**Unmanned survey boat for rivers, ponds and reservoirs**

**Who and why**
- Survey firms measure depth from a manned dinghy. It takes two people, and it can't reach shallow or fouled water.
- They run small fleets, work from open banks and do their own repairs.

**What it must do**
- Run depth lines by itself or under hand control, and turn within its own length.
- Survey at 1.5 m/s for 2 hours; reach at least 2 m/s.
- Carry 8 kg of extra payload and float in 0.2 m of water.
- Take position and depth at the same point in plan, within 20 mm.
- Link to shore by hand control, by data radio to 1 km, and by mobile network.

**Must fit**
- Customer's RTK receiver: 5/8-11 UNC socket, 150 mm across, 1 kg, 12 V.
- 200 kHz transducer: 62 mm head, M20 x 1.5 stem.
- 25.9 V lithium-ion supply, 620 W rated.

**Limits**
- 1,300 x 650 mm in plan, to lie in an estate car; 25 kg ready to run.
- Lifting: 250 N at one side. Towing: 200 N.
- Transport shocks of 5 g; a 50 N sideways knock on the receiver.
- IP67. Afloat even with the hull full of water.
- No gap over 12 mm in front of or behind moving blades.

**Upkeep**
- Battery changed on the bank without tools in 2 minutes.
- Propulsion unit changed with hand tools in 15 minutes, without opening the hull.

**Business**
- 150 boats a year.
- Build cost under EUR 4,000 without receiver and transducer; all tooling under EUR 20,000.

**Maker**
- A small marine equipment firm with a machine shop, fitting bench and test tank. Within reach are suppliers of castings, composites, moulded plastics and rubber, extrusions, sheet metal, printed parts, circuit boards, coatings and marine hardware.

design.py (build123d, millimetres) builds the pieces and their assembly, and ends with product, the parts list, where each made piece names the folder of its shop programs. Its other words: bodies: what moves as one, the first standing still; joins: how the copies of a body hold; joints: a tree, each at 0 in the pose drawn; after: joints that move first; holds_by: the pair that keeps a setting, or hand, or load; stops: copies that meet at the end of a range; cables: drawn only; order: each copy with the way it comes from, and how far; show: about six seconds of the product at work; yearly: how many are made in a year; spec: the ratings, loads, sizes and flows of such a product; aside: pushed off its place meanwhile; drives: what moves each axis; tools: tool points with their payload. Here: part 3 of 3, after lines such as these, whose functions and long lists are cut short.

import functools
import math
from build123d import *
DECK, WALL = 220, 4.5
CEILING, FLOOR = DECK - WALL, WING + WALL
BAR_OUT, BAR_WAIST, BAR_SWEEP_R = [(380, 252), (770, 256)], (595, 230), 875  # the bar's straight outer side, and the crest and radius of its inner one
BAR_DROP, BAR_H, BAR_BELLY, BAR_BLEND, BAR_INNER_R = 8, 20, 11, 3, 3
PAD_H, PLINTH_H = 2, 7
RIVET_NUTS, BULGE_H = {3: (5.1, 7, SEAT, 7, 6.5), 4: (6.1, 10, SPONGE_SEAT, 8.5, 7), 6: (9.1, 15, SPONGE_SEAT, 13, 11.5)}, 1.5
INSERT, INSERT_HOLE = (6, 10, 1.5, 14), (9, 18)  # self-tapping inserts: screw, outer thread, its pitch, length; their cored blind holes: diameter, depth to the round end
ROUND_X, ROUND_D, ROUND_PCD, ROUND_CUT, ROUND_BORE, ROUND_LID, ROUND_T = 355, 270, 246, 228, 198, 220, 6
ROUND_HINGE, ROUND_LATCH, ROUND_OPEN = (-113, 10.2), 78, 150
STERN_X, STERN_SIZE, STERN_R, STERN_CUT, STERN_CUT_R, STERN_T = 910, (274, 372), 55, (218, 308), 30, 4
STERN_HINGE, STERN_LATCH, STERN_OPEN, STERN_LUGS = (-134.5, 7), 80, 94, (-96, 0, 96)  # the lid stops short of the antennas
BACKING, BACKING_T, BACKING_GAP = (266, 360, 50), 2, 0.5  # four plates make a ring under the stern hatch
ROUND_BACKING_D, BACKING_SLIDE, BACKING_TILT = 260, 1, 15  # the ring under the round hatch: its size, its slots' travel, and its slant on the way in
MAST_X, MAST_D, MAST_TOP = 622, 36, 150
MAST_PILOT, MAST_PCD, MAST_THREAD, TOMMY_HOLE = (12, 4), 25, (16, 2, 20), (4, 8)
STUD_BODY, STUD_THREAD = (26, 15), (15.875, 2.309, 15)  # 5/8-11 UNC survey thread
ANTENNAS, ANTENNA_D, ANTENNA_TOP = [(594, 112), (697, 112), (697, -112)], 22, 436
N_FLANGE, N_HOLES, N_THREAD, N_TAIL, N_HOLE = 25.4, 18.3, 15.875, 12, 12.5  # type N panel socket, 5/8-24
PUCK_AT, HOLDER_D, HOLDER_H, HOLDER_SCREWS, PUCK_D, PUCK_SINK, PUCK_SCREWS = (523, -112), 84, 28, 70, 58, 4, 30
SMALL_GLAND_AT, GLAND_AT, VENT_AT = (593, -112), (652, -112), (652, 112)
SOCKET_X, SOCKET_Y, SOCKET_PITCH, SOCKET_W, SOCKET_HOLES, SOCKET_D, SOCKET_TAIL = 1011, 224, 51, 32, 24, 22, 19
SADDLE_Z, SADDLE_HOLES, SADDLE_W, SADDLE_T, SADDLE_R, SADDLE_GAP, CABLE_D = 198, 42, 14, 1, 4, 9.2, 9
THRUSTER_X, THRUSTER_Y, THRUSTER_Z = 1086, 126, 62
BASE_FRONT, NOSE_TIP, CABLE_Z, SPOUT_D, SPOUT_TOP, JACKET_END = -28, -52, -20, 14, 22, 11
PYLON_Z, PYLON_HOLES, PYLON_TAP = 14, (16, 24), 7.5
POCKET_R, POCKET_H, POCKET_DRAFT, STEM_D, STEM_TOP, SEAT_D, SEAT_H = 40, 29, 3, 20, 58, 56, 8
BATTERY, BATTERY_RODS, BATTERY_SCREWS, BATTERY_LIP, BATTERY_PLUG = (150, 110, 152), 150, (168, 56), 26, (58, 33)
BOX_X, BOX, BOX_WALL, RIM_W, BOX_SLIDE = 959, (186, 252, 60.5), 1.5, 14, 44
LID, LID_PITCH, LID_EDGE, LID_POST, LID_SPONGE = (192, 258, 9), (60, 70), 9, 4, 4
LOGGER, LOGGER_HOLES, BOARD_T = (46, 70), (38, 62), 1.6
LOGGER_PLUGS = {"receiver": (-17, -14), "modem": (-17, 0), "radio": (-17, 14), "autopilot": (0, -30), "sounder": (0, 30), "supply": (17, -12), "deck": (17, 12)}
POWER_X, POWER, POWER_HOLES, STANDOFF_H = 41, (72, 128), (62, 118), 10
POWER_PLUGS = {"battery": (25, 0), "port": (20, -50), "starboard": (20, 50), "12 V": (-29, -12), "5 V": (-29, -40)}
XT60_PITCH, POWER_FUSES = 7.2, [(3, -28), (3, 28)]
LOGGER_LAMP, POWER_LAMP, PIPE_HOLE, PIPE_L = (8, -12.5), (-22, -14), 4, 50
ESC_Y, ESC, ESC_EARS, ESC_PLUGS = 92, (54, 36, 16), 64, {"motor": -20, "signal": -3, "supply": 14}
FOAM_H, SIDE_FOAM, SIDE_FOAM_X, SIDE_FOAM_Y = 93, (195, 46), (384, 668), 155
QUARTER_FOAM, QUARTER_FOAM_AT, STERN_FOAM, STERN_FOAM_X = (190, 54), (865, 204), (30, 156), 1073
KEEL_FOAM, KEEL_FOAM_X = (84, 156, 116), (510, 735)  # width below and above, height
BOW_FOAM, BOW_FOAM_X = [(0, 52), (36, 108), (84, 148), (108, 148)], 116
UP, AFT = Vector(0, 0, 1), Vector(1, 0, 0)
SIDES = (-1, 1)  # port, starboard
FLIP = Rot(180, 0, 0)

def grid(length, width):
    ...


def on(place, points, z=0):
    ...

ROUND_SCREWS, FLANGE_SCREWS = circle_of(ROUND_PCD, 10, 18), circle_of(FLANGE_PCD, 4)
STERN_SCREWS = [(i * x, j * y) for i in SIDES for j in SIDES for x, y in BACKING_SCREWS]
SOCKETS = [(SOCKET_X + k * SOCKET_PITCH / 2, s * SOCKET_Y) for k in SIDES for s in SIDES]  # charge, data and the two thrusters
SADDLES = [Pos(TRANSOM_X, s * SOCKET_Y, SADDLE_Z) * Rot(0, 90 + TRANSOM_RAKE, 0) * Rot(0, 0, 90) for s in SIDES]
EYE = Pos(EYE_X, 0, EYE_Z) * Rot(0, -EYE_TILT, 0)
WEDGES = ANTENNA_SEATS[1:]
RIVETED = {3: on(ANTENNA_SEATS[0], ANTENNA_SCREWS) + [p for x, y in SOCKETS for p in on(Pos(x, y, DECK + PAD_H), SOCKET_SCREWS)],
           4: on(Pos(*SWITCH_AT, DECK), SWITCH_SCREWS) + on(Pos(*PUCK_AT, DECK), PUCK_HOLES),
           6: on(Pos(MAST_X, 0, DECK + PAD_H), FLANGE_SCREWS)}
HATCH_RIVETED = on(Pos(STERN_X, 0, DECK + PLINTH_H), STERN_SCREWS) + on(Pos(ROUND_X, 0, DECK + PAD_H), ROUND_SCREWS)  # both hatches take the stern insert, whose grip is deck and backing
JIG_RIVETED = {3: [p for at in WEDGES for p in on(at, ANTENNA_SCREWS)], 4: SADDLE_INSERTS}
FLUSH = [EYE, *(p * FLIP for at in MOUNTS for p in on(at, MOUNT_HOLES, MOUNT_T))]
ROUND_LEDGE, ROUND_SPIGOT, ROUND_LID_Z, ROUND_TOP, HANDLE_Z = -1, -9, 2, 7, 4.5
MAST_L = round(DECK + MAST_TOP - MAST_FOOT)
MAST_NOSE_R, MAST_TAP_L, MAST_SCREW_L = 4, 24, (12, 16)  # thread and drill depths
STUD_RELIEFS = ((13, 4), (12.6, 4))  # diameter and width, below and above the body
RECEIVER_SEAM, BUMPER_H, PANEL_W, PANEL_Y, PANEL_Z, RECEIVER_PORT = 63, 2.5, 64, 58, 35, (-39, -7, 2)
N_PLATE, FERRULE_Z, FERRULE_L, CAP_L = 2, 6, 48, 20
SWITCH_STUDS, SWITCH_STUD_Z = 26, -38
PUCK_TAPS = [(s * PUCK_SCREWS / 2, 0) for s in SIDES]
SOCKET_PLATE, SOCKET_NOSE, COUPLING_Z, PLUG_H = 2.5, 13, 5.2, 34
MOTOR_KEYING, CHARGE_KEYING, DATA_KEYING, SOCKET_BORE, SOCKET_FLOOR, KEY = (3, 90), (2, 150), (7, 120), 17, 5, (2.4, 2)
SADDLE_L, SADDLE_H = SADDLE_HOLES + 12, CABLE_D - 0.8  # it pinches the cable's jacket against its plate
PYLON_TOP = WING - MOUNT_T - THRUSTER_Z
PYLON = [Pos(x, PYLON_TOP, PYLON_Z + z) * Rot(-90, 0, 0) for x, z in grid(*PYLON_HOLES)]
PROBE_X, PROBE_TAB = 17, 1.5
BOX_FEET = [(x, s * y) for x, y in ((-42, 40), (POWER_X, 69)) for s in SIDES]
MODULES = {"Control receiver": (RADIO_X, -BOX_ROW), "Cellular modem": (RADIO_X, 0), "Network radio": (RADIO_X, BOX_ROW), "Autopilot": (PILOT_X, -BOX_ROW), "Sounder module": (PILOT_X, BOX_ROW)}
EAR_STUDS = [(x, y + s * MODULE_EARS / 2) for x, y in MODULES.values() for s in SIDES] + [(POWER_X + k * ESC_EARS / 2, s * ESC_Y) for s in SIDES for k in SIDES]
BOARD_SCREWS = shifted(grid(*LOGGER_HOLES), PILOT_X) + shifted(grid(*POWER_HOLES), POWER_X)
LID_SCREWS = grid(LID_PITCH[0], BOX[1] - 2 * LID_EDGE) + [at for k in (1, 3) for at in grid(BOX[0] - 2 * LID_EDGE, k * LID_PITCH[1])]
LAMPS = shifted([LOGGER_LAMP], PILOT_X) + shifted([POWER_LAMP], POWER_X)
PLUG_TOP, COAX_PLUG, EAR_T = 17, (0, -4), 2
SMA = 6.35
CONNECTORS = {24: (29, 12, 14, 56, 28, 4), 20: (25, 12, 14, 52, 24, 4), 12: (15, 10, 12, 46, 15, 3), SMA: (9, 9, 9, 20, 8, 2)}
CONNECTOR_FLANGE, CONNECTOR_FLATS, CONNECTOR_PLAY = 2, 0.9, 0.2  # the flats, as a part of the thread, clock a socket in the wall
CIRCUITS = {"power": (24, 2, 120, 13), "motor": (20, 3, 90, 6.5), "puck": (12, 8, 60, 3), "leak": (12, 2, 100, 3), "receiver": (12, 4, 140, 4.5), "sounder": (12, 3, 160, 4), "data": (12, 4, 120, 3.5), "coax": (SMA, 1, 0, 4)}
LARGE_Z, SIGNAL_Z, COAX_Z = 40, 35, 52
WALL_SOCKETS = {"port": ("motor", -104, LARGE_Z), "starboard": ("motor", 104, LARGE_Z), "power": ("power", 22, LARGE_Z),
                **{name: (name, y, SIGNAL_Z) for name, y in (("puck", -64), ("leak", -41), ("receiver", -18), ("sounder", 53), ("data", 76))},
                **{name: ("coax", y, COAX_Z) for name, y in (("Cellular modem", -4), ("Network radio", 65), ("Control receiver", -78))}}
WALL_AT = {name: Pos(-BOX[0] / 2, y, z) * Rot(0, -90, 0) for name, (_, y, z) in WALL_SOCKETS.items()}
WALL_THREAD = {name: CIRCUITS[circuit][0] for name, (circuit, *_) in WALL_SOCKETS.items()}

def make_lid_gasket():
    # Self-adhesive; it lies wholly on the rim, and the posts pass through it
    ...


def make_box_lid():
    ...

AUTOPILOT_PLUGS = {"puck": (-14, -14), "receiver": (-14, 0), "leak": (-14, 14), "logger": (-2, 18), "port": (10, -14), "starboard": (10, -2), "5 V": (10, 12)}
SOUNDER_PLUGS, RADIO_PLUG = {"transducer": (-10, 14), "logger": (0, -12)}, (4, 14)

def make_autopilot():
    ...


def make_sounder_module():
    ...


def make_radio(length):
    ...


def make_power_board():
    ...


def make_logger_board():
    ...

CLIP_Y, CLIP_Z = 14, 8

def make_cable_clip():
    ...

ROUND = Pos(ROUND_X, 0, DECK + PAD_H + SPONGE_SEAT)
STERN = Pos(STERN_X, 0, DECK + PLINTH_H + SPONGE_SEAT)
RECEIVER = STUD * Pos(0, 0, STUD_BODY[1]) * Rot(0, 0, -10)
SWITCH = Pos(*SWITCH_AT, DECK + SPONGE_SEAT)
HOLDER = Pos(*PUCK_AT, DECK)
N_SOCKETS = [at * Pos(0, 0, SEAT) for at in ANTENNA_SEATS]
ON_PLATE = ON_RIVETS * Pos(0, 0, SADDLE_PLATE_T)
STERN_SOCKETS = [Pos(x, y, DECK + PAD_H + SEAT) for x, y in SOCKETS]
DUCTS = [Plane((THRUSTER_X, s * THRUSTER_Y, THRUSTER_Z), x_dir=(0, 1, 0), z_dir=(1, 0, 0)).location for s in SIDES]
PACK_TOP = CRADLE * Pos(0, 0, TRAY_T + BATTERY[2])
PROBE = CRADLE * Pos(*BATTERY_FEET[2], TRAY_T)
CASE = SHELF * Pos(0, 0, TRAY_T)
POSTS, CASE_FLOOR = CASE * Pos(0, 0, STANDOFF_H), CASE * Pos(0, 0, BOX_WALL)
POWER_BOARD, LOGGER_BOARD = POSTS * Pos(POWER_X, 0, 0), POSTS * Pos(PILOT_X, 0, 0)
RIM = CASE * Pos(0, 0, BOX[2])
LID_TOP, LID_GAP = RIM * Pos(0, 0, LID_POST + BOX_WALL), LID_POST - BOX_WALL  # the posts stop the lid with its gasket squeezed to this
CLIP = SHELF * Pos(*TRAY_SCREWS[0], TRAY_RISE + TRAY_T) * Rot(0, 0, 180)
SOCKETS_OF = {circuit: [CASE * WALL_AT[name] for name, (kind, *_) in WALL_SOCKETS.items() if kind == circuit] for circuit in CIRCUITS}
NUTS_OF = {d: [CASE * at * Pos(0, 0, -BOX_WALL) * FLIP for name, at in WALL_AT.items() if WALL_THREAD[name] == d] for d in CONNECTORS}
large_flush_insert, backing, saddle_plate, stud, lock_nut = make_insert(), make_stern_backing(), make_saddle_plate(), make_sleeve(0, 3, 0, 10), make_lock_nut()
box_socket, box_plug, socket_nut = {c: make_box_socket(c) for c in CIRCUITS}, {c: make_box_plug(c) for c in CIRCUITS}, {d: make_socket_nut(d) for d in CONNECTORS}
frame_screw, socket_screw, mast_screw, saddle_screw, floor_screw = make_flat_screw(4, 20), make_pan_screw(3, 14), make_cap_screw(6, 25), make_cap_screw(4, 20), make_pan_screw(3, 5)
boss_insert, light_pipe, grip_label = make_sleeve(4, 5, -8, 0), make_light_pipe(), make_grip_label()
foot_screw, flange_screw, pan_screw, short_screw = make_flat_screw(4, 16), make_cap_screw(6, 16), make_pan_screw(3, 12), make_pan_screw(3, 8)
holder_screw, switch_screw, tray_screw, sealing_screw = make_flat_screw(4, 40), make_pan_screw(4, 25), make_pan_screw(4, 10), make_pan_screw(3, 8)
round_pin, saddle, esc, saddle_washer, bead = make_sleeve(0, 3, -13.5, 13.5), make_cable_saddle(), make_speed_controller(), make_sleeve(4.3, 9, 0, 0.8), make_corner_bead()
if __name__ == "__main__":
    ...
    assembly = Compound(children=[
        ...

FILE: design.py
        *[at * socket_nut[24] for at in NUTS_OF[24]],  # Socket nut M24
        *[at * socket_nut[20] for at in NUTS_OF[20]],  # Socket nut M20
        *[at * socket_nut[12] for at in NUTS_OF[12]],  # Socket nut M12
        *[at * socket_nut[SMA] for at in NUTS_OF[SMA]],  # Socket nut SMA
        POWER_BOARD * make_power_board(),  # Power board-1
        LOGGER_BOARD * make_logger_board(),  # Logger board-1
        *[CASE_FLOOR * Pos(POWER_X, s * ESC_Y, 0) * Rot(0, 0, 90) * esc for s in SIDES],  # Speed controller
        CASE_FLOOR * Pos(*MODULES["Control receiver"], 0) * make_radio(30),  # Control receiver-1
        CASE_FLOOR * Pos(*MODULES["Cellular modem"], 0) * make_radio(36),  # Cellular modem-1
        CASE_FLOOR * Pos(*MODULES["Network radio"], 0) * make_radio(40),  # Network radio-1
        CASE_FLOOR * Pos(*MODULES["Autopilot"], 0) * make_autopilot(),  # Autopilot-1
        CASE_FLOOR * Pos(*MODULES["Sounder module"], 0) * make_sounder_module(),  # Sounder module-1
        *[at * lock_nut for at in on(CASE_FLOOR, EAR_STUDS, EAR_T)],  # Lock nut
        *[at * short_screw for at in on(POSTS, BOARD_SCREWS, BOARD_T)],  # Short screw
        RIM * Pos(0, 0, BOX_WALL + (LID_GAP - LID_SPONGE) / 2) * make_lid_gasket(),  # Lid gasket-1
        LID_TOP * FLIP * make_box_lid(),  # Box lid-1
        *[at * light_pipe for at in on(LID_TOP, LAMPS)],  # Light pipe
        *[at * floor_screw for at in on(CASE_FLOOR, BOX_FEET)],  # Floor screw
        *[at * sealing_screw for at in on(LID_TOP, LID_SCREWS)],  # Sealing screw
        CLIP * make_cable_clip(),  # Cable clip-1
    ])


# Cables

def spot(place, x=0, y=0, z=0):
    return (place * Pos(x, y, z)).position


def lead(d, finish, *corners, r=None):
    """A cable along straight runs, bent round each corner at a little over three diameters, or at the radii r."""
    points = [Vector(p) for p in corners]
    ways = [(b - a).normalized() for a, b in zip(points, points[1:])]
    through = [(points[0], ways[0])]
    for k, (p, a, b) in enumerate(zip(points[1:], ways, ways[1:])):
        radius, half = r[k] if r else 3.3 * d, math.acos(min(a.dot(b), 1)) / 2
        reach, crown = radius * math.tan(half), p + (b - a).normalized() * (radius / math.cos(half) - radius)
        through += [(p - a * reach, a), *[(crown, (a + b).normalized())] * (half > 0.6), (p + b * reach, b)]
    through.append((points[-1], ways[-1]))
    return {"d": d, "finish": finish, "through": [["hull", [round(v, 2) for v in p], [round(v, 3) for v in way]] for p, way in through]}


def arch(d, finish, start, level, *via):
    """A lead that rises from one upright plug, runs level over the points (x, y) and drops into the last."""
    *between, end = via
    return lead(d, finish, start, (start.X, start.Y, level), *((x, y, level) for x, y in between), (end.X, end.Y, level), end)


def plug_of(module, at):
    return spot(CASE_FLOOR * Pos(*MODULES[module], 0), *at, PLUG_TOP)


LOGGER_AT = {name: spot(LOGGER_BOARD, *at, BOARD_T) for name, at in LOGGER_PLUGS.items()}
POWER_AT = {name: spot(POWER_BOARD, *at, BOARD_T) for name, at in POWER_PLUGS.items()}
PILOT_AT = {name: plug_of("Autopilot", at) for name, at in AUTOPILOT_PLUGS.items()}

SOUNDER_AT = {name: plug_of("Sounder module", at) for name, at in SOUNDER_PLUGS.items()}
ESC_AT = {name: [spot(CASE_FLOOR, POWER_X + x, s * ESC_Y, PLUG_TOP) for s in SIDES] for name, x in ESC_PLUGS.items()}
SOCKET_END = [spot(at, z=-18) for at in STERN_SOCKETS]
PACK_OUT = [spot(PACK_TOP, BATTERY_PLUG[0] + 11, BATTERY_PLUG[1] + y, 9) for y in (9, 0, -9)]
LOW, LEVEL, HIGH, OVER = (spot(CASE, z=SIGNAL_Z + z).Z for z in (-5.5, 0, 8, 18))
SLACK_Z, BAY_X = FLOOR + 8, STERN_X - STERN_CUT[0] / 2  # the leads sag to this before the bay, so that their plugs can be drawn and laid aside
CLIP_AT = spot(CLIP, 0, CLIP_Y, CLIP_Z)
RED, BLACK, GREY, COAX = "red rubber", "black rubber", "grey rubber", "#8a5a3c rubber"


def behind_plug(name, out=0):
    """A point on the axis of one of the box's plugs, so far from the end of its cable."""
    return spot(CASE * WALL_AT[name], z=CONNECTOR_FLANGE + CONNECTORS[WALL_THREAD[name]][3] - 6 + out)


def behind_socket(name, inward=0):
    return spot(CASE * WALL_AT[name], z=-CONNECTORS[WALL_THREAD[name]][2] - inward)


def to_plug(name):
    """The last corners of a lead that comes from forward, sags, and rises into its plug."""
    end = behind_plug(name)
    return [(BAY_X - 60, end.Y, SLACK_Z), behind_plug(name, 26), end]


def pigtail(d, finish, name, end, *via):
    """Inside the box: from a socket's tail, level and by way of any further corners, down into an upright plug."""
    start, turn = behind_socket(name), behind_socket(name, 6)
    aside = not via and abs(turn.Y - end.Y) > 1
    return lead(d, finish, start, *[turn] * aside, *via, (end.X, end.Y, (via[-1] if via else start).Z), end)


def main_lead(finish, side, *start):
    """One of the pair of battery leads: together over the keel, into the power plug."""
    pair = [Vector(620, 33, SLACK_Z + 10), Vector(725, 33, SLACK_Z + 10), behind_plug("power", 30), behind_plug("power")]
    return lead(5.5, finish, *start, *(p + UP * 3 * side for p in pair))


def main_pigtail(finish, side):
    start, end = behind_socket("power"), POWER_AT["battery"] + AFT * side * XT60_PITCH / 2
    pair = [start, behind_socket("power", 8), Vector(start.X + 45, start.Y, OVER), Vector(end.X, end.Y, OVER)]
    return lead(5.5, finish, *(p + UP * 3 * side for p in pair), end)


def quarter_lead(d, finish, name, end, forward, y):
    """From a plug on the box: it turns aft in a loose bight, passes beside the box and rises into a stern socket."""
    start = behind_plug(name)
    return lead(d, finish, start, behind_plug(name, forward), (start.X - forward, y, start.Z), (end.X, y, start.Z), (end.X, end.Y, start.Z), end)


def thruster_lead(k):
    """Over the transom, through the saddle, inboard and forward under the plate, and down into the stator base."""
    s, under_plate = SIDES[k], PYLON_TOP - CABLE_D / 2 - 0.5
    y, top, entry = s * SOCKET_Y, spot(STERN_SOCKETS[2 + k], z=COUPLING_Z + 14), spot(DUCTS[k], 0, under_plate, CABLE_Z)
    above, below = (spot(SADDLES[k] * ON_PLATE, 0, v, SADDLE_H / 2) for v in (18, -20))
    return lead(CABLE_D, BLACK, top, (top.X, y, DECK + 56), (1090, y, DECK + 70), (1182, y, DECK + 52), above, below, (below.X - 5, s * (THRUSTER_Y + 60), entry.Z),
                entry, spot(DUCTS[k], 0, JACKET_END, CABLE_Z), r=(28, 70, 30, 28, 40, 28, 28))


def coax(k, radio):
    return lead(4, COAX, spot(N_SOCKETS[k], z=-18), spot(N_SOCKETS[k], z=SLACK_Z + 6 * k - spot(N_SOCKETS[k]).Z), *to_plug(radio))


def lanyard(k):
    at, s = STERN_SOCKETS[k], -SIDES[k]
    return lead(1.5, "stainless steel", spot(at, 0, 2.5 * s, 16.8), spot(at, 0, 26 * s, 16.8), spot(at, 12, 24 * s, 4), spot(at, SOCKET_HOLES / 2, (SOCKET_HOLES / 2 + 2.8) * s, 3.6))


RADIOS = [name for name, (circuit, *_) in WALL_SOCKETS.items() if circuit == "coax"]
PUCK_OUT, RECEIVER_OUT = spot(HOLDER, PUCK_D / 2 + 6, 0, HOLDER_H - PUCK_SINK + 7), spot(RECEIVER, *RECEIVER_PORT)
PROBE_OUT = spot(PROBE, PROBE_X, 0, PROBE_TAB)
SWITCH_IN, SWITCH_OUT = spot(SWITCH, -SWITCH_STUDS / 2, -4, SWITCH_STUD_Z - 1.7), spot(SWITCH, SWITCH_STUDS / 2 + 4, 0, SWITCH_STUD_Z - 1.7)


# Lists for the product

def copies(name, first, last=0):
    """Copies first to last of a piece; with one number, all of that many."""
    return [f"{name}-{k}" for k in (range(first, last + 1) if last else range(1, first + 1))]


def share(name, k, each, before=0):
    """The copies that belong to the kth of several like units."""
    return copies(name, before + k * each + 1, before + (k + 1) * each)


PITCHES = {3: 0.5, 4: 0.7, 6: 1, SMA: 0.706}
NUT_NAMES = {d: f"Socket nut {'SMA' if d == SMA else f'M{d}'}" for d in CONNECTORS}


def made(name, material, finish, **more):
    return {name: {"folder": name.lower().replace(" ", "_"), "material": material, "finish": finish, **more}}


def bought(name, what, finish=None, material=None, grams=None, *threads):
    given = {"bought": what, "finish": finish, "material": material, "grams": grams, "threads": list(threads)}
    return {name: {key: value for key, value in given.items() if value}}


def thread(male, d, pitch, z0, z1, x=0, y=0):
    return {"male": male, "d": d, "pitch": pitch, "from": [x, y, z0], "to": [x, y, z1]}


def insert(name):
    d, outer, pitch, length = INSERT
    return bought(name, f"self-tapping threaded insert, M{d} inside, {outer} x {pitch} outside, {length} long", STEEL, MARINE, None, thread(False, d, PITCHES[d], 0, -length), thread(True, outer, -pitch, 0, -length))


def rivet_nut(name, d, grip):
    _, head, rise, _, tapped = RIVET_NUTS[d]
    entry = bought(name, f"closed-end knurled rivet nut M{d}, head {head} x {rise} with seal, grip {grip}", STEEL, MARINE, None, thread(False, d, PITCHES[d], -grip - BULGE_H, -grip - BULGE_H - tapped))
    return {name: {**entry[name], "set": True}}


def connector(circuit, amps, socket_grams, plug_grams):
    d, poles, key_angle, _ = CIRCUITS[circuit]
    (_, nose, tail, *_), pitch = CONNECTORS[d], PITCHES[d] if d == SMA else 1
    kind, *look = ("SMA 50 ohm, IP67", NICKEL, "brass C360") if d == SMA else (f"size {d}, IP67, {poles} poles {amps} A, keys {key_angle} deg apart", "black plastic", "PA6-GF30 V0")
    return {**bought(f"Box {circuit} socket", f"panel socket {kind}", *look, socket_grams, thread(True, d, pitch, CONNECTOR_FLANGE, nose), thread(True, d, pitch, -1, -tail)),
            **bought(f"Box {circuit} plug", f"cable plug {kind}" + ", with screw terminals" * (d != SMA), *look, plug_grams, thread(False, d, pitch, 0, nose - CONNECTOR_FLANGE))}


def put(names, way=UP, travel=60):
    return {"put": [names] if isinstance(names, str) else names, "from": [round(v, 4) for v in Vector(way)], "travel": travel}


def put_inside(name, at, first, hatch_x=STERN_X):
    """A piece that comes in through an open hatch and makes its last move against `first`."""
    at = Vector(at) + Vector(first)
    return {"put": [name], "path": [[round(v, 2) for v in move] for move in (Vector(first), (hatch_x - at.X, -at.Y, 0), (0, 0, DECK + 130 - at.Z))]}


def round_backing_step():
    """The ring is wider than either opening: it slants in through the stern one, goes forward between the floats, and swings up."""
    aft, slant = ROUND_X + ROUND_BACKING_D / 2, AFT.rotate(Axis.Y, -BACKING_TILT) * 2 * ROUND_BACKING_D
    return {"put": ["Round backing-1"], "turn": {"at": [aft, 0, CEILING + PAD_H], "axis": [0, -1, 0], "angle": BACKING_TILT}, "path": [[0, 0, -10], [STERN_X - aft, 0, 0], [round(v, 2) for v in slant]]}


def group(name, *steps):
    return {"group": name, "steps": [{"put": [steps[0]]}, *steps[1:]]}


def axis_of(place):
    return spot(place, z=1) - spot(place)


def poured(names):
    return {"put": names, "in_place": "poured"}


def thruster_steps(k):
    n, side = k + 1, ("port", "starboard")[k]
    unit = [f"{name}-{n}" for name in ("Duct", "Stator base", "Nose cone", "Stator", "Rotor")] + [f"{side.title()} propeller-1"]
    return [group(f"{side} thruster", f"Thruster plate-{n}", put(unit, -UP), put(share("Plate screw", k, 4))), put(f"@{side} thruster", -UP, 130), put(share("Flange screw", k, 2), -UP, 130)]


def antenna_socket_steps(k):
    way = axis_of(N_SOCKETS[k])
    return [put(f"Antenna gasket-{k + 1}", way), put(f"Antenna socket-{k + 1}", way), put(share("Socket screw", k, 4), way)]


def box_parts(part, *circuits):
    return [name for circuit in circuits for name in copies(f"Box {circuit} {part}", len(SOCKETS_OF[circuit]))]


def electronics_steps():
    """The box is built, wired and shut on the bench."""
    return [
        group("rim", "Box rim-1", put(copies("Lid post", len(LID_SCREWS)), -UP)),
        group("box", "Electronics box-1", put(copies("Standoff", len(BOARD_SCREWS)) + copies("Stud", len(EAR_STUDS)), -UP), put("@rim"), poured(copies("Corner bead", 4))),
        group("lid", "Box lid-1", put(copies("Light pipe", len(LAMPS)))),
        group("electronics", "Electronics tray-1", put(copies("Clinch nut M3", 4), -UP), put("@box"), put(copies("Floor screw", 4), UP, 80),
              {"put": [f"{name}-1" for name in RADIOS], "path": [[0, 0, 12], [8, 0, 0], [0, 0, 80]]}, put(["Autopilot-1", "Sounder module-1", *copies("Speed controller", 2)], UP, 80), put(copies("Lock nut", len(EAR_STUDS)), UP, 80),
              put(["Power board-1", "Logger board-1"], UP, 80), put(copies("Short screw", len(BOARD_SCREWS)), UP, 80), put(box_parts("socket", *CIRCUITS), -AFT, 30),
              *({"put": [f"{NUT_NAMES[d]}-{n}"], "path": [[16, 0, 0], [0, -at.position.Y / 8, 0], [0, 0, 60]]} for d, places in NUTS_OF.items() for n, at in enumerate(places, 1)),
              put("Lid gasket-1"), put("@lid"), put(copies("Sealing screw", len(LID_SCREWS))))]


ANTENNA_CAPS = [*copies("Antenna cap", 2), "Pale antenna cap-1"]
ROUND_HATCH, STERN_HATCH = "hinged deck hatch 270 mm with T-handle cam latch", "hinged access hatch 274 x 372 with lever cam latch"
GNSS, SWITCH_UNIT = "RTK GNSS receiver 12 V 4 W with 5/8-11 socket", "battery isolator switch 48 V 275 A with detent"
THRUSTER, ANTENNA = "ducted underwater thruster, brushless motor 25.9 V 300 W, with 76 mm propeller and cable", "fibreglass rod antenna with type N plug"
ORANGE, DARK, STEEL, NICKEL, BLACK_ALU = "#fb7434 plastic", "#34323c plastic", "stainless steel", "nickel", "black anodised"
SHEET_ALU, BAR_ALU, MARINE, EPDM = "aluminium 5052-H32", "aluminium 6061-T6", "stainless steel 316", "rubber EPDM"
RIVET_NAMES = [name for piece, places in (("Small", RIVETED[3]), ("Deck", RIVETED[4]), ("Large", RIVETED[6]), ("Stern", HATCH_RIVETED)) for name in copies(f"{piece} insert", len(places))]
WEDGE_RIVETS, TRANSOM_RIVETS = (share(f"{piece} insert", 0, len(JIG_RIVETED[d]), len(RIVETED[d])) for piece, d in (("Small", 3), ("Deck", 4)))
UNPLUG = [[-11, 0, 0], [0, 0, 28], [7, 0, 0], [0, 0, 100]]
UNDER_DECK = (0, 0, -24)

product = {
    "name": "Unmanned survey boat",
    "yearly": 150,
    "pieces": {
        **made("Hull", "HDPE", ORANGE), **made("Tray boss", "HDPE", ORANGE),
        **{key: value for name in ("Bow", "Side", "Quarter", "Stern", "Keel") for key, value in made(f"{name} float", "foam", "white foam").items()},
        **{key: value for name in ("Round", "Stern", "Switch", "Mast", "Lid") for key, value in made(f"{name} gasket", "foam", "black foam").items()},
        **{key: value for name in ("Antenna", "Socket", "Transducer") for key, value in made(f"{name} gasket", EPDM, BLACK).items()},
        **made("Mast flange", BAR_ALU, BLACK_ALU),
        **made("Mast", BAR_ALU, BLACK_ALU, threads=[thread(False, *MAST_THREAD[:2], MAST_L, MAST_L - MAST_TAP_L)]),
        **made("Mast stud", MARINE, STEEL, threads=[thread(True, *MAST_THREAD[:2], -STUD_RELIEFS[0][1], -MAST_THREAD[2]), thread(True, *STUD_THREAD[:2], STUD_BODY[1] + STUD_RELIEFS[1][1], STUD_BODY[1] + STUD_THREAD[2])]),
        **made("Cable saddle", MARINE, STEEL), **made("Saddle plate", MARINE, STEEL), **made("Thruster plate", SHEET_ALU, BLACK_ALU),
        **made("Puck holder", "acetal (POM)", "black plastic"), **made("Transducer seat", "acetal (POM)", "black plastic"), **made("Transducer fairing", "acetal (POM)", "black plastic"),
        **made("Battery tray", SHEET_ALU, "aluminium"), **made("Battery bar", SHEET_ALU, "aluminium"), **made("Electronics tray", SHEET_ALU, "aluminium"),
        **made("Round backing", SHEET_ALU, "aluminium"), **made("Stern backing", SHEET_ALU, "aluminium"), **made("Mast backing", SHEET_ALU, "aluminium"), **made("Electronics box", SHEET_ALU, "aluminium"), **made("Box rim", SHEET_ALU, "aluminium"), **made("Box lid", SHEET_ALU, "aluminium"),
        **made("Power board", "FR4", "green plastic"), **made("Logger board", "FR4", "green plastic"),
        **bought("Round frame", ROUND_HATCH, DARK, "ASA", 150), **bought("Round seal", ROUND_HATCH, "black foam", "foam", 6), **bought("Round lid", ROUND_HATCH, DARK, "ASA", 210),
        **bought("Round hinge pin", ROUND_HATCH, STEEL, MARINE, 1.5), **bought("Round cam", ROUND_HATCH, DARK, "PA6", 5), **bought("T-handle", ROUND_HATCH, DARK, "PA6", 7),
        **bought("Stern frame", STERN_HATCH, DARK, "ASA", 170), **bought("Stern seal", STERN_HATCH, "black foam", "foam", 9),
        **bought("Round O-ring", ROUND_HATCH, BLACK, EPDM, 0.1), **bought("Stern O-ring", STERN_HATCH, BLACK, EPDM, 0.1),
        **bought("Stern lid", STERN_HATCH, DARK, "ASA", 600), **bought("Stern latch", STERN_HATCH, DARK, "PA6", 22), **bought("Stern hinge pin", STERN_HATCH, STEEL, MARINE, 10),
        **bought("Receiver base", GNSS, "#77747f paint", "aluminium A380", 720, thread(False, *STUD_THREAD[:2], 0, 16)), **bought("Receiver bumper", GNSS, "#d9a640 rubber", "TPU", 8),
        **bought("Receiver dome", GNSS, "#b9b9c6 plastic", "PC", 260), **bought("Receiver keypad", GNSS, "black plastic", "PC", 2),
        **bought("Antenna ferrule", ANTENNA, "chrome", "brass C360", 75, thread(False, N_THREAD, 1.058, 0, 10)), **bought("Antenna rod", ANTENNA, "#666878 plastic", "PBT-GF30", 105),
        **bought("Antenna cap", ANTENNA, "#666878 plastic", "PVC", 5), **bought("Pale antenna cap", ANTENNA, "#d8d2cc plastic", "PVC", 5),
        **bought("Antenna socket", "type N flange socket 50 ohm", NICKEL, "brass C360", 32, thread(True, N_THREAD, 1.058, FERRULE_Z, FERRULE_Z + 10)),
        **{key: value for name, (poles, angle), amps in (("Stern", MOTOR_KEYING, 25), ("Charge", CHARGE_KEYING, 25), ("Data", DATA_KEYING, 5)) for key, value in bought(
            f"{name} socket", f"circular flange socket size 20, IP68, {poles} poles {amps} A, keys {angle} deg apart, with screw terminals", NICKEL, "zinc", 45, thread(True, SOCKET_D, 1, COUPLING_Z, SOCKET_NOSE)).items()},
        **bought("Socket cap", "screw cap for socket size 20", "chrome", "zinc", 20, thread(False, SOCKET_D, 1, 0, SOCKET_NOSE - COUPLING_Z)),
        **bought("Thruster plug", f"circular plug size 20, IP68, {MOTOR_KEYING[0]} poles 25 A, keys {MOTOR_KEYING[1]} deg apart", "chrome", "zinc", 55, thread(False, SOCKET_D, 1, 0, SOCKET_NOSE - COUPLING_Z)),
        **bought("Switch body", SWITCH_UNIT, DARK, "PA6-GF30", 170), **bought("Switch knob", SWITCH_UNIT, "#e0203a plastic", "PA6-GF30", 30),
        **bought("Puck", "GNSS antenna and compass puck 5 V 0.3 W", "black plastic", "ASA", 50, *(thread(False, 3, 0.5, 0, 7.5, *at) for at in PUCK_TAPS)),
        **bought("Small gland", "low cable gland M8 x 1 with O-ring", NICKEL, "brass C360", 8, thread(True, 8, 1, 0, -13)),
        **bought("Gland", "low cable gland M12 x 1.5 with O-ring", NICKEL, "brass C360", 22, thread(True, 12, 1.5, 0, -13)),
        **bought("Vent", "membrane vent M12 x 1.5 with O-ring", NICKEL, "brass C360", 16, thread(True, 12, 1.5, 0, -13)),
        **bought("Tow eye", "eye bolt M6 x 18", STEEL, MARINE, 19, thread(True, 6, 1, 0, -18)),
        **bought("Grip label", "printed polyethylene label 100 x 28: DO NOT HANG UP BY THE GRIPS", "yellow plastic", "HDPE", 1.3),
        **rivet_nut("Small insert", 3, WALL), **rivet_nut("Deck insert", 4, WALL), **rivet_nut("Stern insert", 4, WALL + BACKING_T), **rivet_nut("Large insert", 6, WALL + BACKING_T), **insert("Large flush insert"),
        **bought("Duct", THRUSTER, "black plastic", "PC", 125, *({"male": False, "d": 3, "pitch": PITCHES[3], "from": spot(at), "to": spot(at, z=-PYLON_TAP)} for at in PYLON)),
        **bought("Stator base", THRUSTER, "black plastic", "PC", 45), **bought("Nose cone", THRUSTER, "black plastic", "PC", 8),
        **bought("Stator", THRUSTER, "#2f6b4a paint", "electrical steel M270-35A", 52), **bought("Rotor", THRUSTER, NICKEL, "stainless steel 430", 85),
        **bought("Port propeller", THRUSTER, "black plastic", "PC", 16), **bought("Starboard propeller", THRUSTER, "black plastic", "PC", 16),
        **bought("Corner bead", "marine sealant", GREY, "rubber", 2),
        **bought("Transducer bedding", "butyl bedding mastic", GREY, "rubber", 6), **bought("Thermal bed", "two-part silicone thermal gap filler 2 W/mK, cured in place", "#c9a0b4 rubber", "silicone", 130),
        **bought("Transducer", "through-hull echo sounder transducer 200 kHz", "black plastic", "PVC", 320, thread(True, STEM_D, 1.5, POCKET_H + 7, STEM_TOP)),
        **bought("Battery", "lithium-ion battery pack 7S 25.9 V 25 Ah, IP67, with protection board, one-way charge input, 10 A charge fuse and thermistor", "#27509b plastic", "PC-ABS V0", 4300),
        **bought("Battery plug", "keyed battery plug 90 A with charge contacts", "yellow plastic", "PA6 V0", 25), **bought("Main fuse", "maxi blade fuse 32 V 50 A", "red plastic", "PC V0", 6),
        **bought("Speed controller", "potted reversible brushless speed controller 34 V 35 A on an aluminium base", "#3a6fb5 paint", BAR_ALU, 70),
        **bought("Autopilot", "autopilot with inertial sensor 5 V 2 W", "black plastic", "ABS", 40), **bought("Sounder module", "echo sounder module 200 kHz 12 V 3 W", "aluminium", BAR_ALU, 60),
        **bought("Control receiver", "remote control receiver 5 V 1 W", "black plastic", "ABS", 22), **bought("Cellular modem", "cellular modem 12 V 3 W", "#3a6fb5 paint", BAR_ALU, 45),
        **bought("Network radio", "serial network radio 2.4 GHz 12 V 4 W", "aluminium", BAR_ALU, 55), **bought("Cable clip", "nylon P-clip 13 mm", "white plastic", "PA6", 1),
        **bought("Leak probe", "leak probe 5 V with two contacts", "yellow plastic", "PA6", 3),
        **connector("power", 50, 20, 38), **connector("motor", 25, 13, 26), **connector("coax", 0, 4, 4),
        **{key: value for circuit in ("puck", "leak", "receiver", "sounder", "data") for key, value in connector(circuit, 2, 5, 11).items()},
        **{key: value for d, name in NUT_NAMES.items() for key, value in bought(
            name, f"panel nut {'1/4-36' if d == SMA else f'M{d} x 1'}", NICKEL, "brass C360", None, thread(False, d, PITCHES.get(d, 1), 0, CONNECTORS[d][-1])).items()},
        **bought("Light pipe", f"sealed press-in light pipe 3 x {PIPE_L}", "clear", "PC", 0.5),
        **bought("Standoff", f"blind self-clinching stand-off M3 x {STANDOFF_H}", STEEL, MARINE, 0.7, thread(False, 3, 0.5, STANDOFF_H, 2)),
        # The O-ring under each sealing screw's head is not drawn
        **bought("Sealing screw", "pan head sealing screw M3 x 8 with O-ring", STEEL, MARINE, 0.7, thread(True, 3, 0.5, 0, -8)),
        **bought("Floor screw", "pan head sealing screw M3 x 5 with O-ring", STEEL, MARINE, 0.6, thread(True, 3, 0.5, 0, -5)),
        # The screws of the thrusters' plates and the mast, and the mast's stud, have a locking patch or compound on their threads
        **{name: {"bought": size, "finish": STEEL, "material": MARINE} for name, size in {
            "Flat screw M4": "ISO10642 M4x16", "Holder screw": "ISO10642 M4x40", "Flange screw": "ISO4762 M6x16",
            "Pan screw M3": "ISO7045 M3x12", "Short screw": "ISO7045 M3x8", "Pan screw M4": "ISO7045 M4x10", "Switch screw": "ISO7045 M4x25", "Plate screw": "ISO10642 M3x10",
            "Frame screw": "ISO10642 M4x20", "Socket screw": "ISO7045 M3x14", "Mast screw": "ISO4762 M6x25", "Saddle screw": "ISO4762 M4x20", "Saddle washer": "ISO7089 M4", "Stud": "STUD M3x10", "Lock nut": "ISO10511 M3",
            "Washer": "ISO7089 M6", "Jam nut": "ISO4035 M6", "Wing nut": "DIN315 M6", "Battery rod": "ROD M6x175", "Wave washer": "DIN137 M6",
            "Clinch nut M6": "CLINCH M6", "Clinch nut M3": "CLINCH M3", "Lid post": f"STANDOFF M3x{LID_POST}", "Small gland nut": "ISO4035 M8x1", "Gland nut": "ISO4035 M12x1.5", "Stem nut": "ISO4035 M20x1.5"}.items()},
        **bought("Boss insert", "INSERT M4x8"),
    },
    "bodies": {
        "hull": ["Hull-1"],
        **{f"{side} rotor": [f"Rotor-{k + 1}", f"{side.title()} propeller-1"] for k, side in enumerate(("port", "starboard"))},
        "round lid": ["Round lid-1"], "round cam": ["Round cam-1", "Round O-ring-1"], "T-handle": ["T-handle-1"], "stern lid": ["Stern lid-1"], "stern cam": ["Stern latch-1", "Stern O-ring-1"], "knob": ["Switch knob-1"],
    },
    "joins": [
        *([name, "Hull-1", "stake"] for name in RIVET_NAMES + WEDGE_RIVETS + TRANSOM_RIVETS),
        *([name, "Hull-1", "weld"] for name in copies("Tray boss", 8)),  # spin welds
        *([name, "Hull-1", "weld"] for name in copies("Grip label", 2)),  # fused on with heat
        *([name, "Hull-1", "weld"] for name in ["Bow float-1", "Stern float-1", *copies("Side float", 4), *copies("Quarter float", 2), *copies("Keel float", 2)]),  # tacked with hot air
        *([a, b, "press"] for a, b in zip(copies("Boss insert", 8), copies("Tray boss", 8))),
        *([name, "Battery tray-1", "press"] for name in copies("Clinch nut M6", 2)), *([name, "Electronics tray-1", "press"] for name in copies("Clinch nut M3", 4)),
        *([name, "Electronics box-1", "press"] for name in copies("Standoff", len(BOARD_SCREWS)) + copies("Stud", len(EAR_STUDS))),
        *([name, "Box rim-1", "press"] for name in copies("Lid post", len(LID_SCREWS))), ["Box rim-1", "Electronics box-1", "weld"],  # TIG, clamped on a chill plate
        *([name, "Box lid-1", "press"] for name in copies("Light pipe", len(LAMPS))),
        *([name, "Electronics box-1", "glue"] for name in copies("Corner bead", 4)), ["Lid gasket-1", "Box rim-1", "glue"],
        *([rod, other, "glue"] for rod, cap in zip(copies("Antenna rod", 3), ANTENNA_CAPS) for other in (rod.replace("rod", "ferrule"), cap)),
        ["Battery plug-1", "Battery-1", "press"], ["Main fuse-1", "Battery-1", "press"],
    ],
    "joints": [
        *({"name": f"{side} propeller", "type": "hinge", "on": "hull", "moves": f"{side} rotor", "at": spot(at), "axis": AFT} for side, at in zip(("port", "starboard"), DUCTS)),
        {"name": "round hatch", "type": "hinge", "on": "hull", "moves": "round lid", "at": spot(ROUND, ROUND_HINGE[0], 0, ROUND_HINGE[1]), "axis": [0, -1, 0], "range": [0, ROUND_OPEN], "after": {"handle": 90, "round latch": 90}, "holds_by": "hand"},
        {"name": "round latch", "type": "hinge", "on": "round lid", "moves": "round cam", "at": spot(ROUND, ROUND_LATCH), "axis": UP, "range": [0, 90], "after": {"handle": 90}, "holds_by": ["Round cam-1", "Round frame-1"]},
        {"name": "handle", "type": "hinge", "on": "round cam", "moves": "T-handle", "at": spot(ROUND, ROUND_LATCH, 0, HANDLE_Z), "axis": [0, 1, 0], "range": [0, 90], "holds_by": "hand"},
        {"name": "stern hatch", "type": "hinge", "on": "hull", "moves": "stern lid", "at": spot(STERN, STERN_HINGE[0], 0, STERN_HINGE[1]), "axis": [0, -1, 0], "range": [0, STERN_OPEN], "after": {"stern latch": 90}, "holds_by": "hand"},
        {"name": "stern latch", "type": "hinge", "on": "stern lid", "moves": "stern cam", "at": spot(STERN, STERN_LATCH), "axis": -UP, "range": [0, 90], "holds_by": ["Stern latch-1", "Stern frame-1"]},
        {"name": "main switch", "type": "hinge", "on": "hull", "moves": "knob", "at": spot(SWITCH), "axis": UP, "range": [0, 90], "holds_by": ["Switch knob-1", "Switch body-1"]},
    ],
    "stops": [{"joint": "round hatch", "at": ROUND_OPEN, "between": ["Round lid-1", "Round frame-1"]}, {"joint": "stern hatch", "at": STERN_OPEN, "between": ["Stern lid-1", "Stern frame-1"]}],
    # Direct drive. At 3,600 rpm each propeller takes 0.48 N m (180 W) and its bearings 0.03 of the rated 0.55; it pushes 60 N at rest and 27 N at 2.5 m/s
    "drives": [{"joint": f"{side} propeller", "by": [f"Stator-{k + 1}", f"Rotor-{k + 1}"], "rated": 0.55, "peak": 0.8, "speed": 21600} for k, side in enumerate(("port", "starboard"))],
    "tools": [{"on": "Hull-1", "at": [MAST_X, 0, DECK], "payload_kg": 8}],
    # 25.9 V, 34 A peak: battery, 50 A main fuse, deck switch (the stop: it cuts the drives and all else), 6 mm2 pair, 50 A plug on the box, shunt on the power board
    #   Motors, 11 A rated and 16 A peak each: 25 A fuse, XT60 (plus at its square end), speed controller, 25 A plug on the box, three-core lead, deck socket and plug, thruster cable, stator
    #   Each thruster comes with its cable potted in the stator base; the three wires to the windings are drawn as one lead
    #   No brakes or encoders: each controller commutates from back-EMF, takes its throttle from the autopilot and stops when that is lost
    # 12 V, 2 A from the power board: logger, and through its plugs the RTK receiver, sounder (with its transducer), modem and radio
    # 5 V, 1 A from the power board, with current and voltage sense: autopilot, and through its plugs the puck, the control receiver and the leak probe, which sends the boat home
    # 29.4 V, 5 A in: charge socket to the battery's charge contacts and their 10 A fuse; the pack passes no current outward there. The data socket reads the logger
    # Pigtails join the box's sockets to its boards and modules. The coax and transducer plugs pass their holes in the hull; the puck's and receiver's plugs and the stern sockets are wired above deck, by their screw terminals
    "cables": [
        lead(5.5, RED, PACK_OUT[0], (SWITCH_IN.X, PACK_OUT[0].Y, SWITCH_IN.Z), SWITCH_IN),
        main_lead(RED, -1, SWITCH_OUT, SWITCH_OUT + AFT * 22),
        main_lead(BLACK, 1, PACK_OUT[1], PACK_OUT[1] + AFT * 56),
        main_pigtail(RED, -1), main_pigtail(BLACK, 1),
        lead(5, BLACK, PACK_OUT[2], PACK_OUT[2] + AFT * 50, (500, -30, CLIP_AT.Z), (560, -124, CLIP_AT.Z), (780, -124, CLIP_AT.Z), CLIP_AT - AFT * 46, (SOCKET_END[0].X, CLIP_AT.Y, CLIP_AT.Z), SOCKET_END[0] - UP * 45, SOCKET_END[0]),
        *(arch(6, BLACK, POWER_AT[side], HIGH, ESC_AT["supply"][k]) for k, side in enumerate(("port", "starboard"))),
        *(pigtail(6.5, BLACK, side, ESC_AT["motor"][k]) for k, side in enumerate(("port", "starboard"))),
        *(quarter_lead(6.5, BLACK, side, SOCKET_END[2 + k], 30, SIDES[k] * 152) for k, side in enumerate(("port", "starboard"))),
        *(thruster_lead(k) for k in (0, 1)),
        *(lead(3.5, BLACK, spot(at, 0, JACKET_END, CABLE_Z + CABLE_D / 2), spot(at, 0, JACKET_END, 0.5)) for at in DUCTS),
        arch(2.5, RED, POWER_AT["12 V"], LEVEL, LOGGER_AT["supply"]),
        arch(3, RED, POWER_AT["5 V"], LEVEL, PILOT_AT["5 V"]),
        arch(3, GREY, PILOT_AT["port"], LOW, (ESC_AT["signal"][0].X - 8, -68), ESC_AT["signal"][0]),
        arch(3, GREY, PILOT_AT["starboard"], HIGH, (ESC_AT["signal"][1].X, PILOT_AT["starboard"].Y), ESC_AT["signal"][1]),
        arch(3, GREY, plug_of("Control receiver", RADIO_PLUG), LOW, PILOT_AT["receiver"]),
        arch(3, GREY, plug_of("Cellular modem", RADIO_PLUG), LOW, LOGGER_AT["modem"]),
        arch(3, GREY, plug_of("Network radio", RADIO_PLUG), LOW, LOGGER_AT["radio"]),
        arch(3, GREY, PILOT_AT["logger"], LOW, LOGGER_AT["autopilot"]),
        arch(3, GREY, SOUNDER_AT["logger"], LOW, LOGGER_AT["sounder"]),
        quarter_lead(3.5, GREY, "data", SOCKET_END[1], 48, 164),
        lead(3, GREY, PROBE_OUT, (PROBE_OUT.X, PROBE_OUT.Y, SLACK_Z), *to_plug("leak")),
        lead(3, BLACK, PUCK_OUT, (*SMALL_GLAND_AT, PUCK_OUT.Z), (*SMALL_GLAND_AT, SLACK_Z), *to_plug("puck"), r=(18, 11, 20, 20)),
        lead(4.5, BLACK, RECEIVER_OUT, (RECEIVER_OUT.X, 0, DECK + 125), (MAST_X, 0, DECK + 125), (MAST_X, 0, DECK + 72), (MAST_X, -32, DECK + 72), (668, -82, DECK + 62), (*GLAND_AT, DECK + 30), (*GLAND_AT, LEVEL),
             *to_plug("receiver"), r=(20, 15, 15, 25, 40, 30, 15, 20, 20)),
        lead(4, BLACK, (MAST_X, 0, STEM_TOP), (MAST_X, 0, 100), (690, 53, SLACK_Z - 6), *to_plug("sounder")),
        pigtail(3, BLACK, "puck", PILOT_AT["puck"]), pigtail(3, GREY, "leak", PILOT_AT["leak"]), pigtail(3.5, BLACK, "receiver", LOGGER_AT["receiver"]), pigtail(3, BLACK, "sounder", SOUNDER_AT["transducer"]),
        pigtail(3, GREY, "data", LOGGER_AT["deck"], behind_socket("data", 5), behind_socket("data", 22) + UP * (HIGH - LEVEL)),
        *(pigtail(2.5, COAX, radio, plug_of(radio, COAX_PLUG)) for radio in RADIOS),
        *(coax(k, radio) for k, radio in enumerate(RADIOS)),
        *(lanyard(k) for k in (0, 1)),
    ],
    "order": [
        {"put": ["Hull-1"]}, put(copies("Grip label", 2)), put(copies("Large flush insert", 2, len(FLUSH)), -UP), put("Large flush insert-1", axis_of(EYE)), put("Tow eye-1", axis_of(EYE)),
        group("transducer", "Transducer-1", put("Transducer fairing-1"), put("Transducer gasket-1"), poured(["Transducer bedding-1"])), put("@transducer", -UP, 70), put("Transducer seat-1", UP, 220), put("Stem nut-1", UP, 220),
        {"put": ["Bow float-1"], "path": [[STERN_X - BOW_FOAM_X - BOW_FOAM[-1][0] / 2, 0, 0], [0, 0, 130]]},
        *(put_inside(name, (x, s * SIDE_FOAM_Y, FLOOR), (0, -100 * s, 0)) for name, (x, s) in zip(copies("Side float", 4), ((x, s) for x in SIDE_FOAM_X for s in SIDES))),
        *(put_inside(f"Quarter float-{k + 1}", (QUARTER_FOAM_AT[0], s * QUARTER_FOAM_AT[1], FLOOR), (0, -110 * s, 0)) for k, s in enumerate(SIDES)),
        put_inside("Keel float-1", (KEEL_FOAM_X[0], 0, WALL), (0, 0, 20), ROUND_X), put_inside("Keel float-2", (KEEL_FOAM_X[1], 0, WALL), (0, 0, 60)),
        put_inside("Stern float-1", (STERN_FOAM_X, 0, FLOOR), (-100, 0, 0)),
        put(copies("Tray boss", 8), UP, 240), put(copies("Boss insert", 8), UP, 240), round_backing_step(), put_inside("Mast backing-1", (MAST_X, 0, CEILING), UNDER_DECK),
        *({"put": [f"Stern backing-{n}"], "path": [[0, 0, -BACKING_T - 0.5], [-30 * i, -30 * j, 0], [0, 0, 40]]} for n, (i, j) in enumerate(grid(2, 2), 1)), put(RIVET_NAMES),
        put(WEDGE_RIVETS, axis_of(WEDGES[0])), put(TRANSOM_RIVETS, axis_of(SADDLES[0])),
        group("mast", "Mast-1", put("Mast flange-1", -UP), put(copies("Flat screw M4", 4), -UP), put("Mast stud-1")),
        put("Mast gasket-1"), put("@mast"), put(copies("Washer", 4)), put(copies("Mast screw", 4)),
        *(step for k in range(len(ANTENNAS)) for step in antenna_socket_steps(k)),
        put(copies("Socket gasket", 4) + ["Switch gasket-1"]), put(["Charge socket-1", "Data socket-1", *copies("Stern socket", 2)]), put(share("Socket screw", 0, 4 * len(SOCKETS), 4 * len(ANTENNAS))),
        put(["Small gland-1", "Gland-1", "Vent-1"]),
        *(put_inside(name, (*at, CEILING), UNDER_DECK) for name, at in (("Gland nut-1", GLAND_AT), ("Gland nut-2", VENT_AT))), put_inside("Small gland nut-1", (*SMALL_GLAND_AT, CEILING), UNDER_DECK, ROUND_X),
        put(["Switch body-1", "Switch knob-1"], UP, 80), put(copies("Switch screw", 4)),
        group("puck", "Puck holder-1", put("Puck-1"), put(copies("Pan screw M3", 2), -UP)), put("@puck"), put(copies("Holder screw", 2)),
        *electronics_steps(), poured(["Thermal bed-1"]),

        {"put": ["@electronics"], "path": [[0, 0, 4], [-BOX_SLIDE, 0, 0], [0, 0, 130]]}, {"put": ["Cable clip-1"], "path": [[0, 0, 60], [0, 12, 0], [0, 0, 70]]}, put(copies("Pan screw M4", 5, 8), UP, 110),
        {"put": box_parts("plug", *(circuit for circuit in CIRCUITS if circuit != "coax")), "path": UNPLUG}, {"put": box_parts("plug", "coax"), "path": UNPLUG},
        group("cradle", "Battery tray-1", put(copies("Clinch nut M6", 2), -UP), put(copies("Battery rod", 2)), put(copies("Jam nut", 2), UP, 180)), put("@cradle", UP, 240),
        put_inside("Leak probe-1", spot(PROBE), (0, 0, 180), ROUND_X), put(copies("Pan screw M4", 4), UP, 240),
        put("Battery-1", UP, 230), put(["Battery bar-1", "Main fuse-1", "Battery plug-1"], UP, 80), put(copies("Wave washer", 2), UP, 80), put(copies("Wing nut", 2), UP, 80),
        put(["Round gasket-1", "Stern gasket-1"]), put(["Round frame-1", "Round seal-1", "Round lid-1", *copies("Round hinge pin", 2), "Round cam-1", "Round O-ring-1", "T-handle-1"]), put(copies("Frame screw", len(ROUND_SCREWS))),
        put(["Stern frame-1", "Stern seal-1", "Stern lid-1", "Stern latch-1", "Stern O-ring-1", "Stern hinge pin-1"]),
        {**put(share("Frame screw", 0, len(STERN_SCREWS), len(ROUND_SCREWS))), "aside": {name: [0, -STERN_SIZE[1], 60] for name in ("Stern lid-1", "Stern latch-1", "Stern O-ring-1")}},
        *thruster_steps(0), *thruster_steps(1),
        put(copies("Thruster plug", 2) + copies("Socket cap", 2)), *(put(copies(name, count), axis_of(SADDLES[0])) for name, count in (("Saddle plate", 2), ("Cable saddle", 2), ("Saddle washer", 4), ("Saddle screw", 4))),
        *(put([f"Antenna ferrule-{k + 1}", f"Antenna rod-{k + 1}", cap], axis_of(N_SOCKETS[k])) for k, cap in enumerate(ANTENNA_CAPS)), put(["Receiver base-1", "Receiver bumper-1", "Receiver dome-1", "Receiver keypad-1"]),
    ],
    "show": [
        {"move": {"port propeller": 1080, "starboard propeller": -1080}, "seconds": 1.5, "steady": True},
        {"move": {"port propeller": 1620, "starboard propeller": -540}, "seconds": 0.8, "steady": True},
        {"move": {"port propeller": 2520, "starboard propeller": -1440}, "seconds": 1.2, "steady": True},
        {"move": {"main switch": 90, "handle": 90}, "seconds": 0.5},
        {"move": {"round latch": 90, "stern latch": 90}, "seconds": 0.5},
        {"move": {"round hatch": 130, "stern hatch": STERN_OPEN}, "seconds": 1.5},
    ],
    "spec": {
        "size": [1157, 564, 657], "grams": 18000,
        "volts": 25.9, "watts": 620, "ip": 67,
        "loads": [{"on": "Hull-1", "newtons": 250, "way": [0, 0, 1], "at": [BAR_WAIST[0], BAR_WAIST[1] + BAR_BELLY, DECK - BAR_DROP - BAR_H]}, {"on": "Tow eye-1", "newtons": 200, "way": [-1, 0, 0]}, *({"on": name, "newtons": 60, "way": [-1, 0, 0]} for name in ("Port propeller-1", "Starboard propeller-1"))],
    },
}
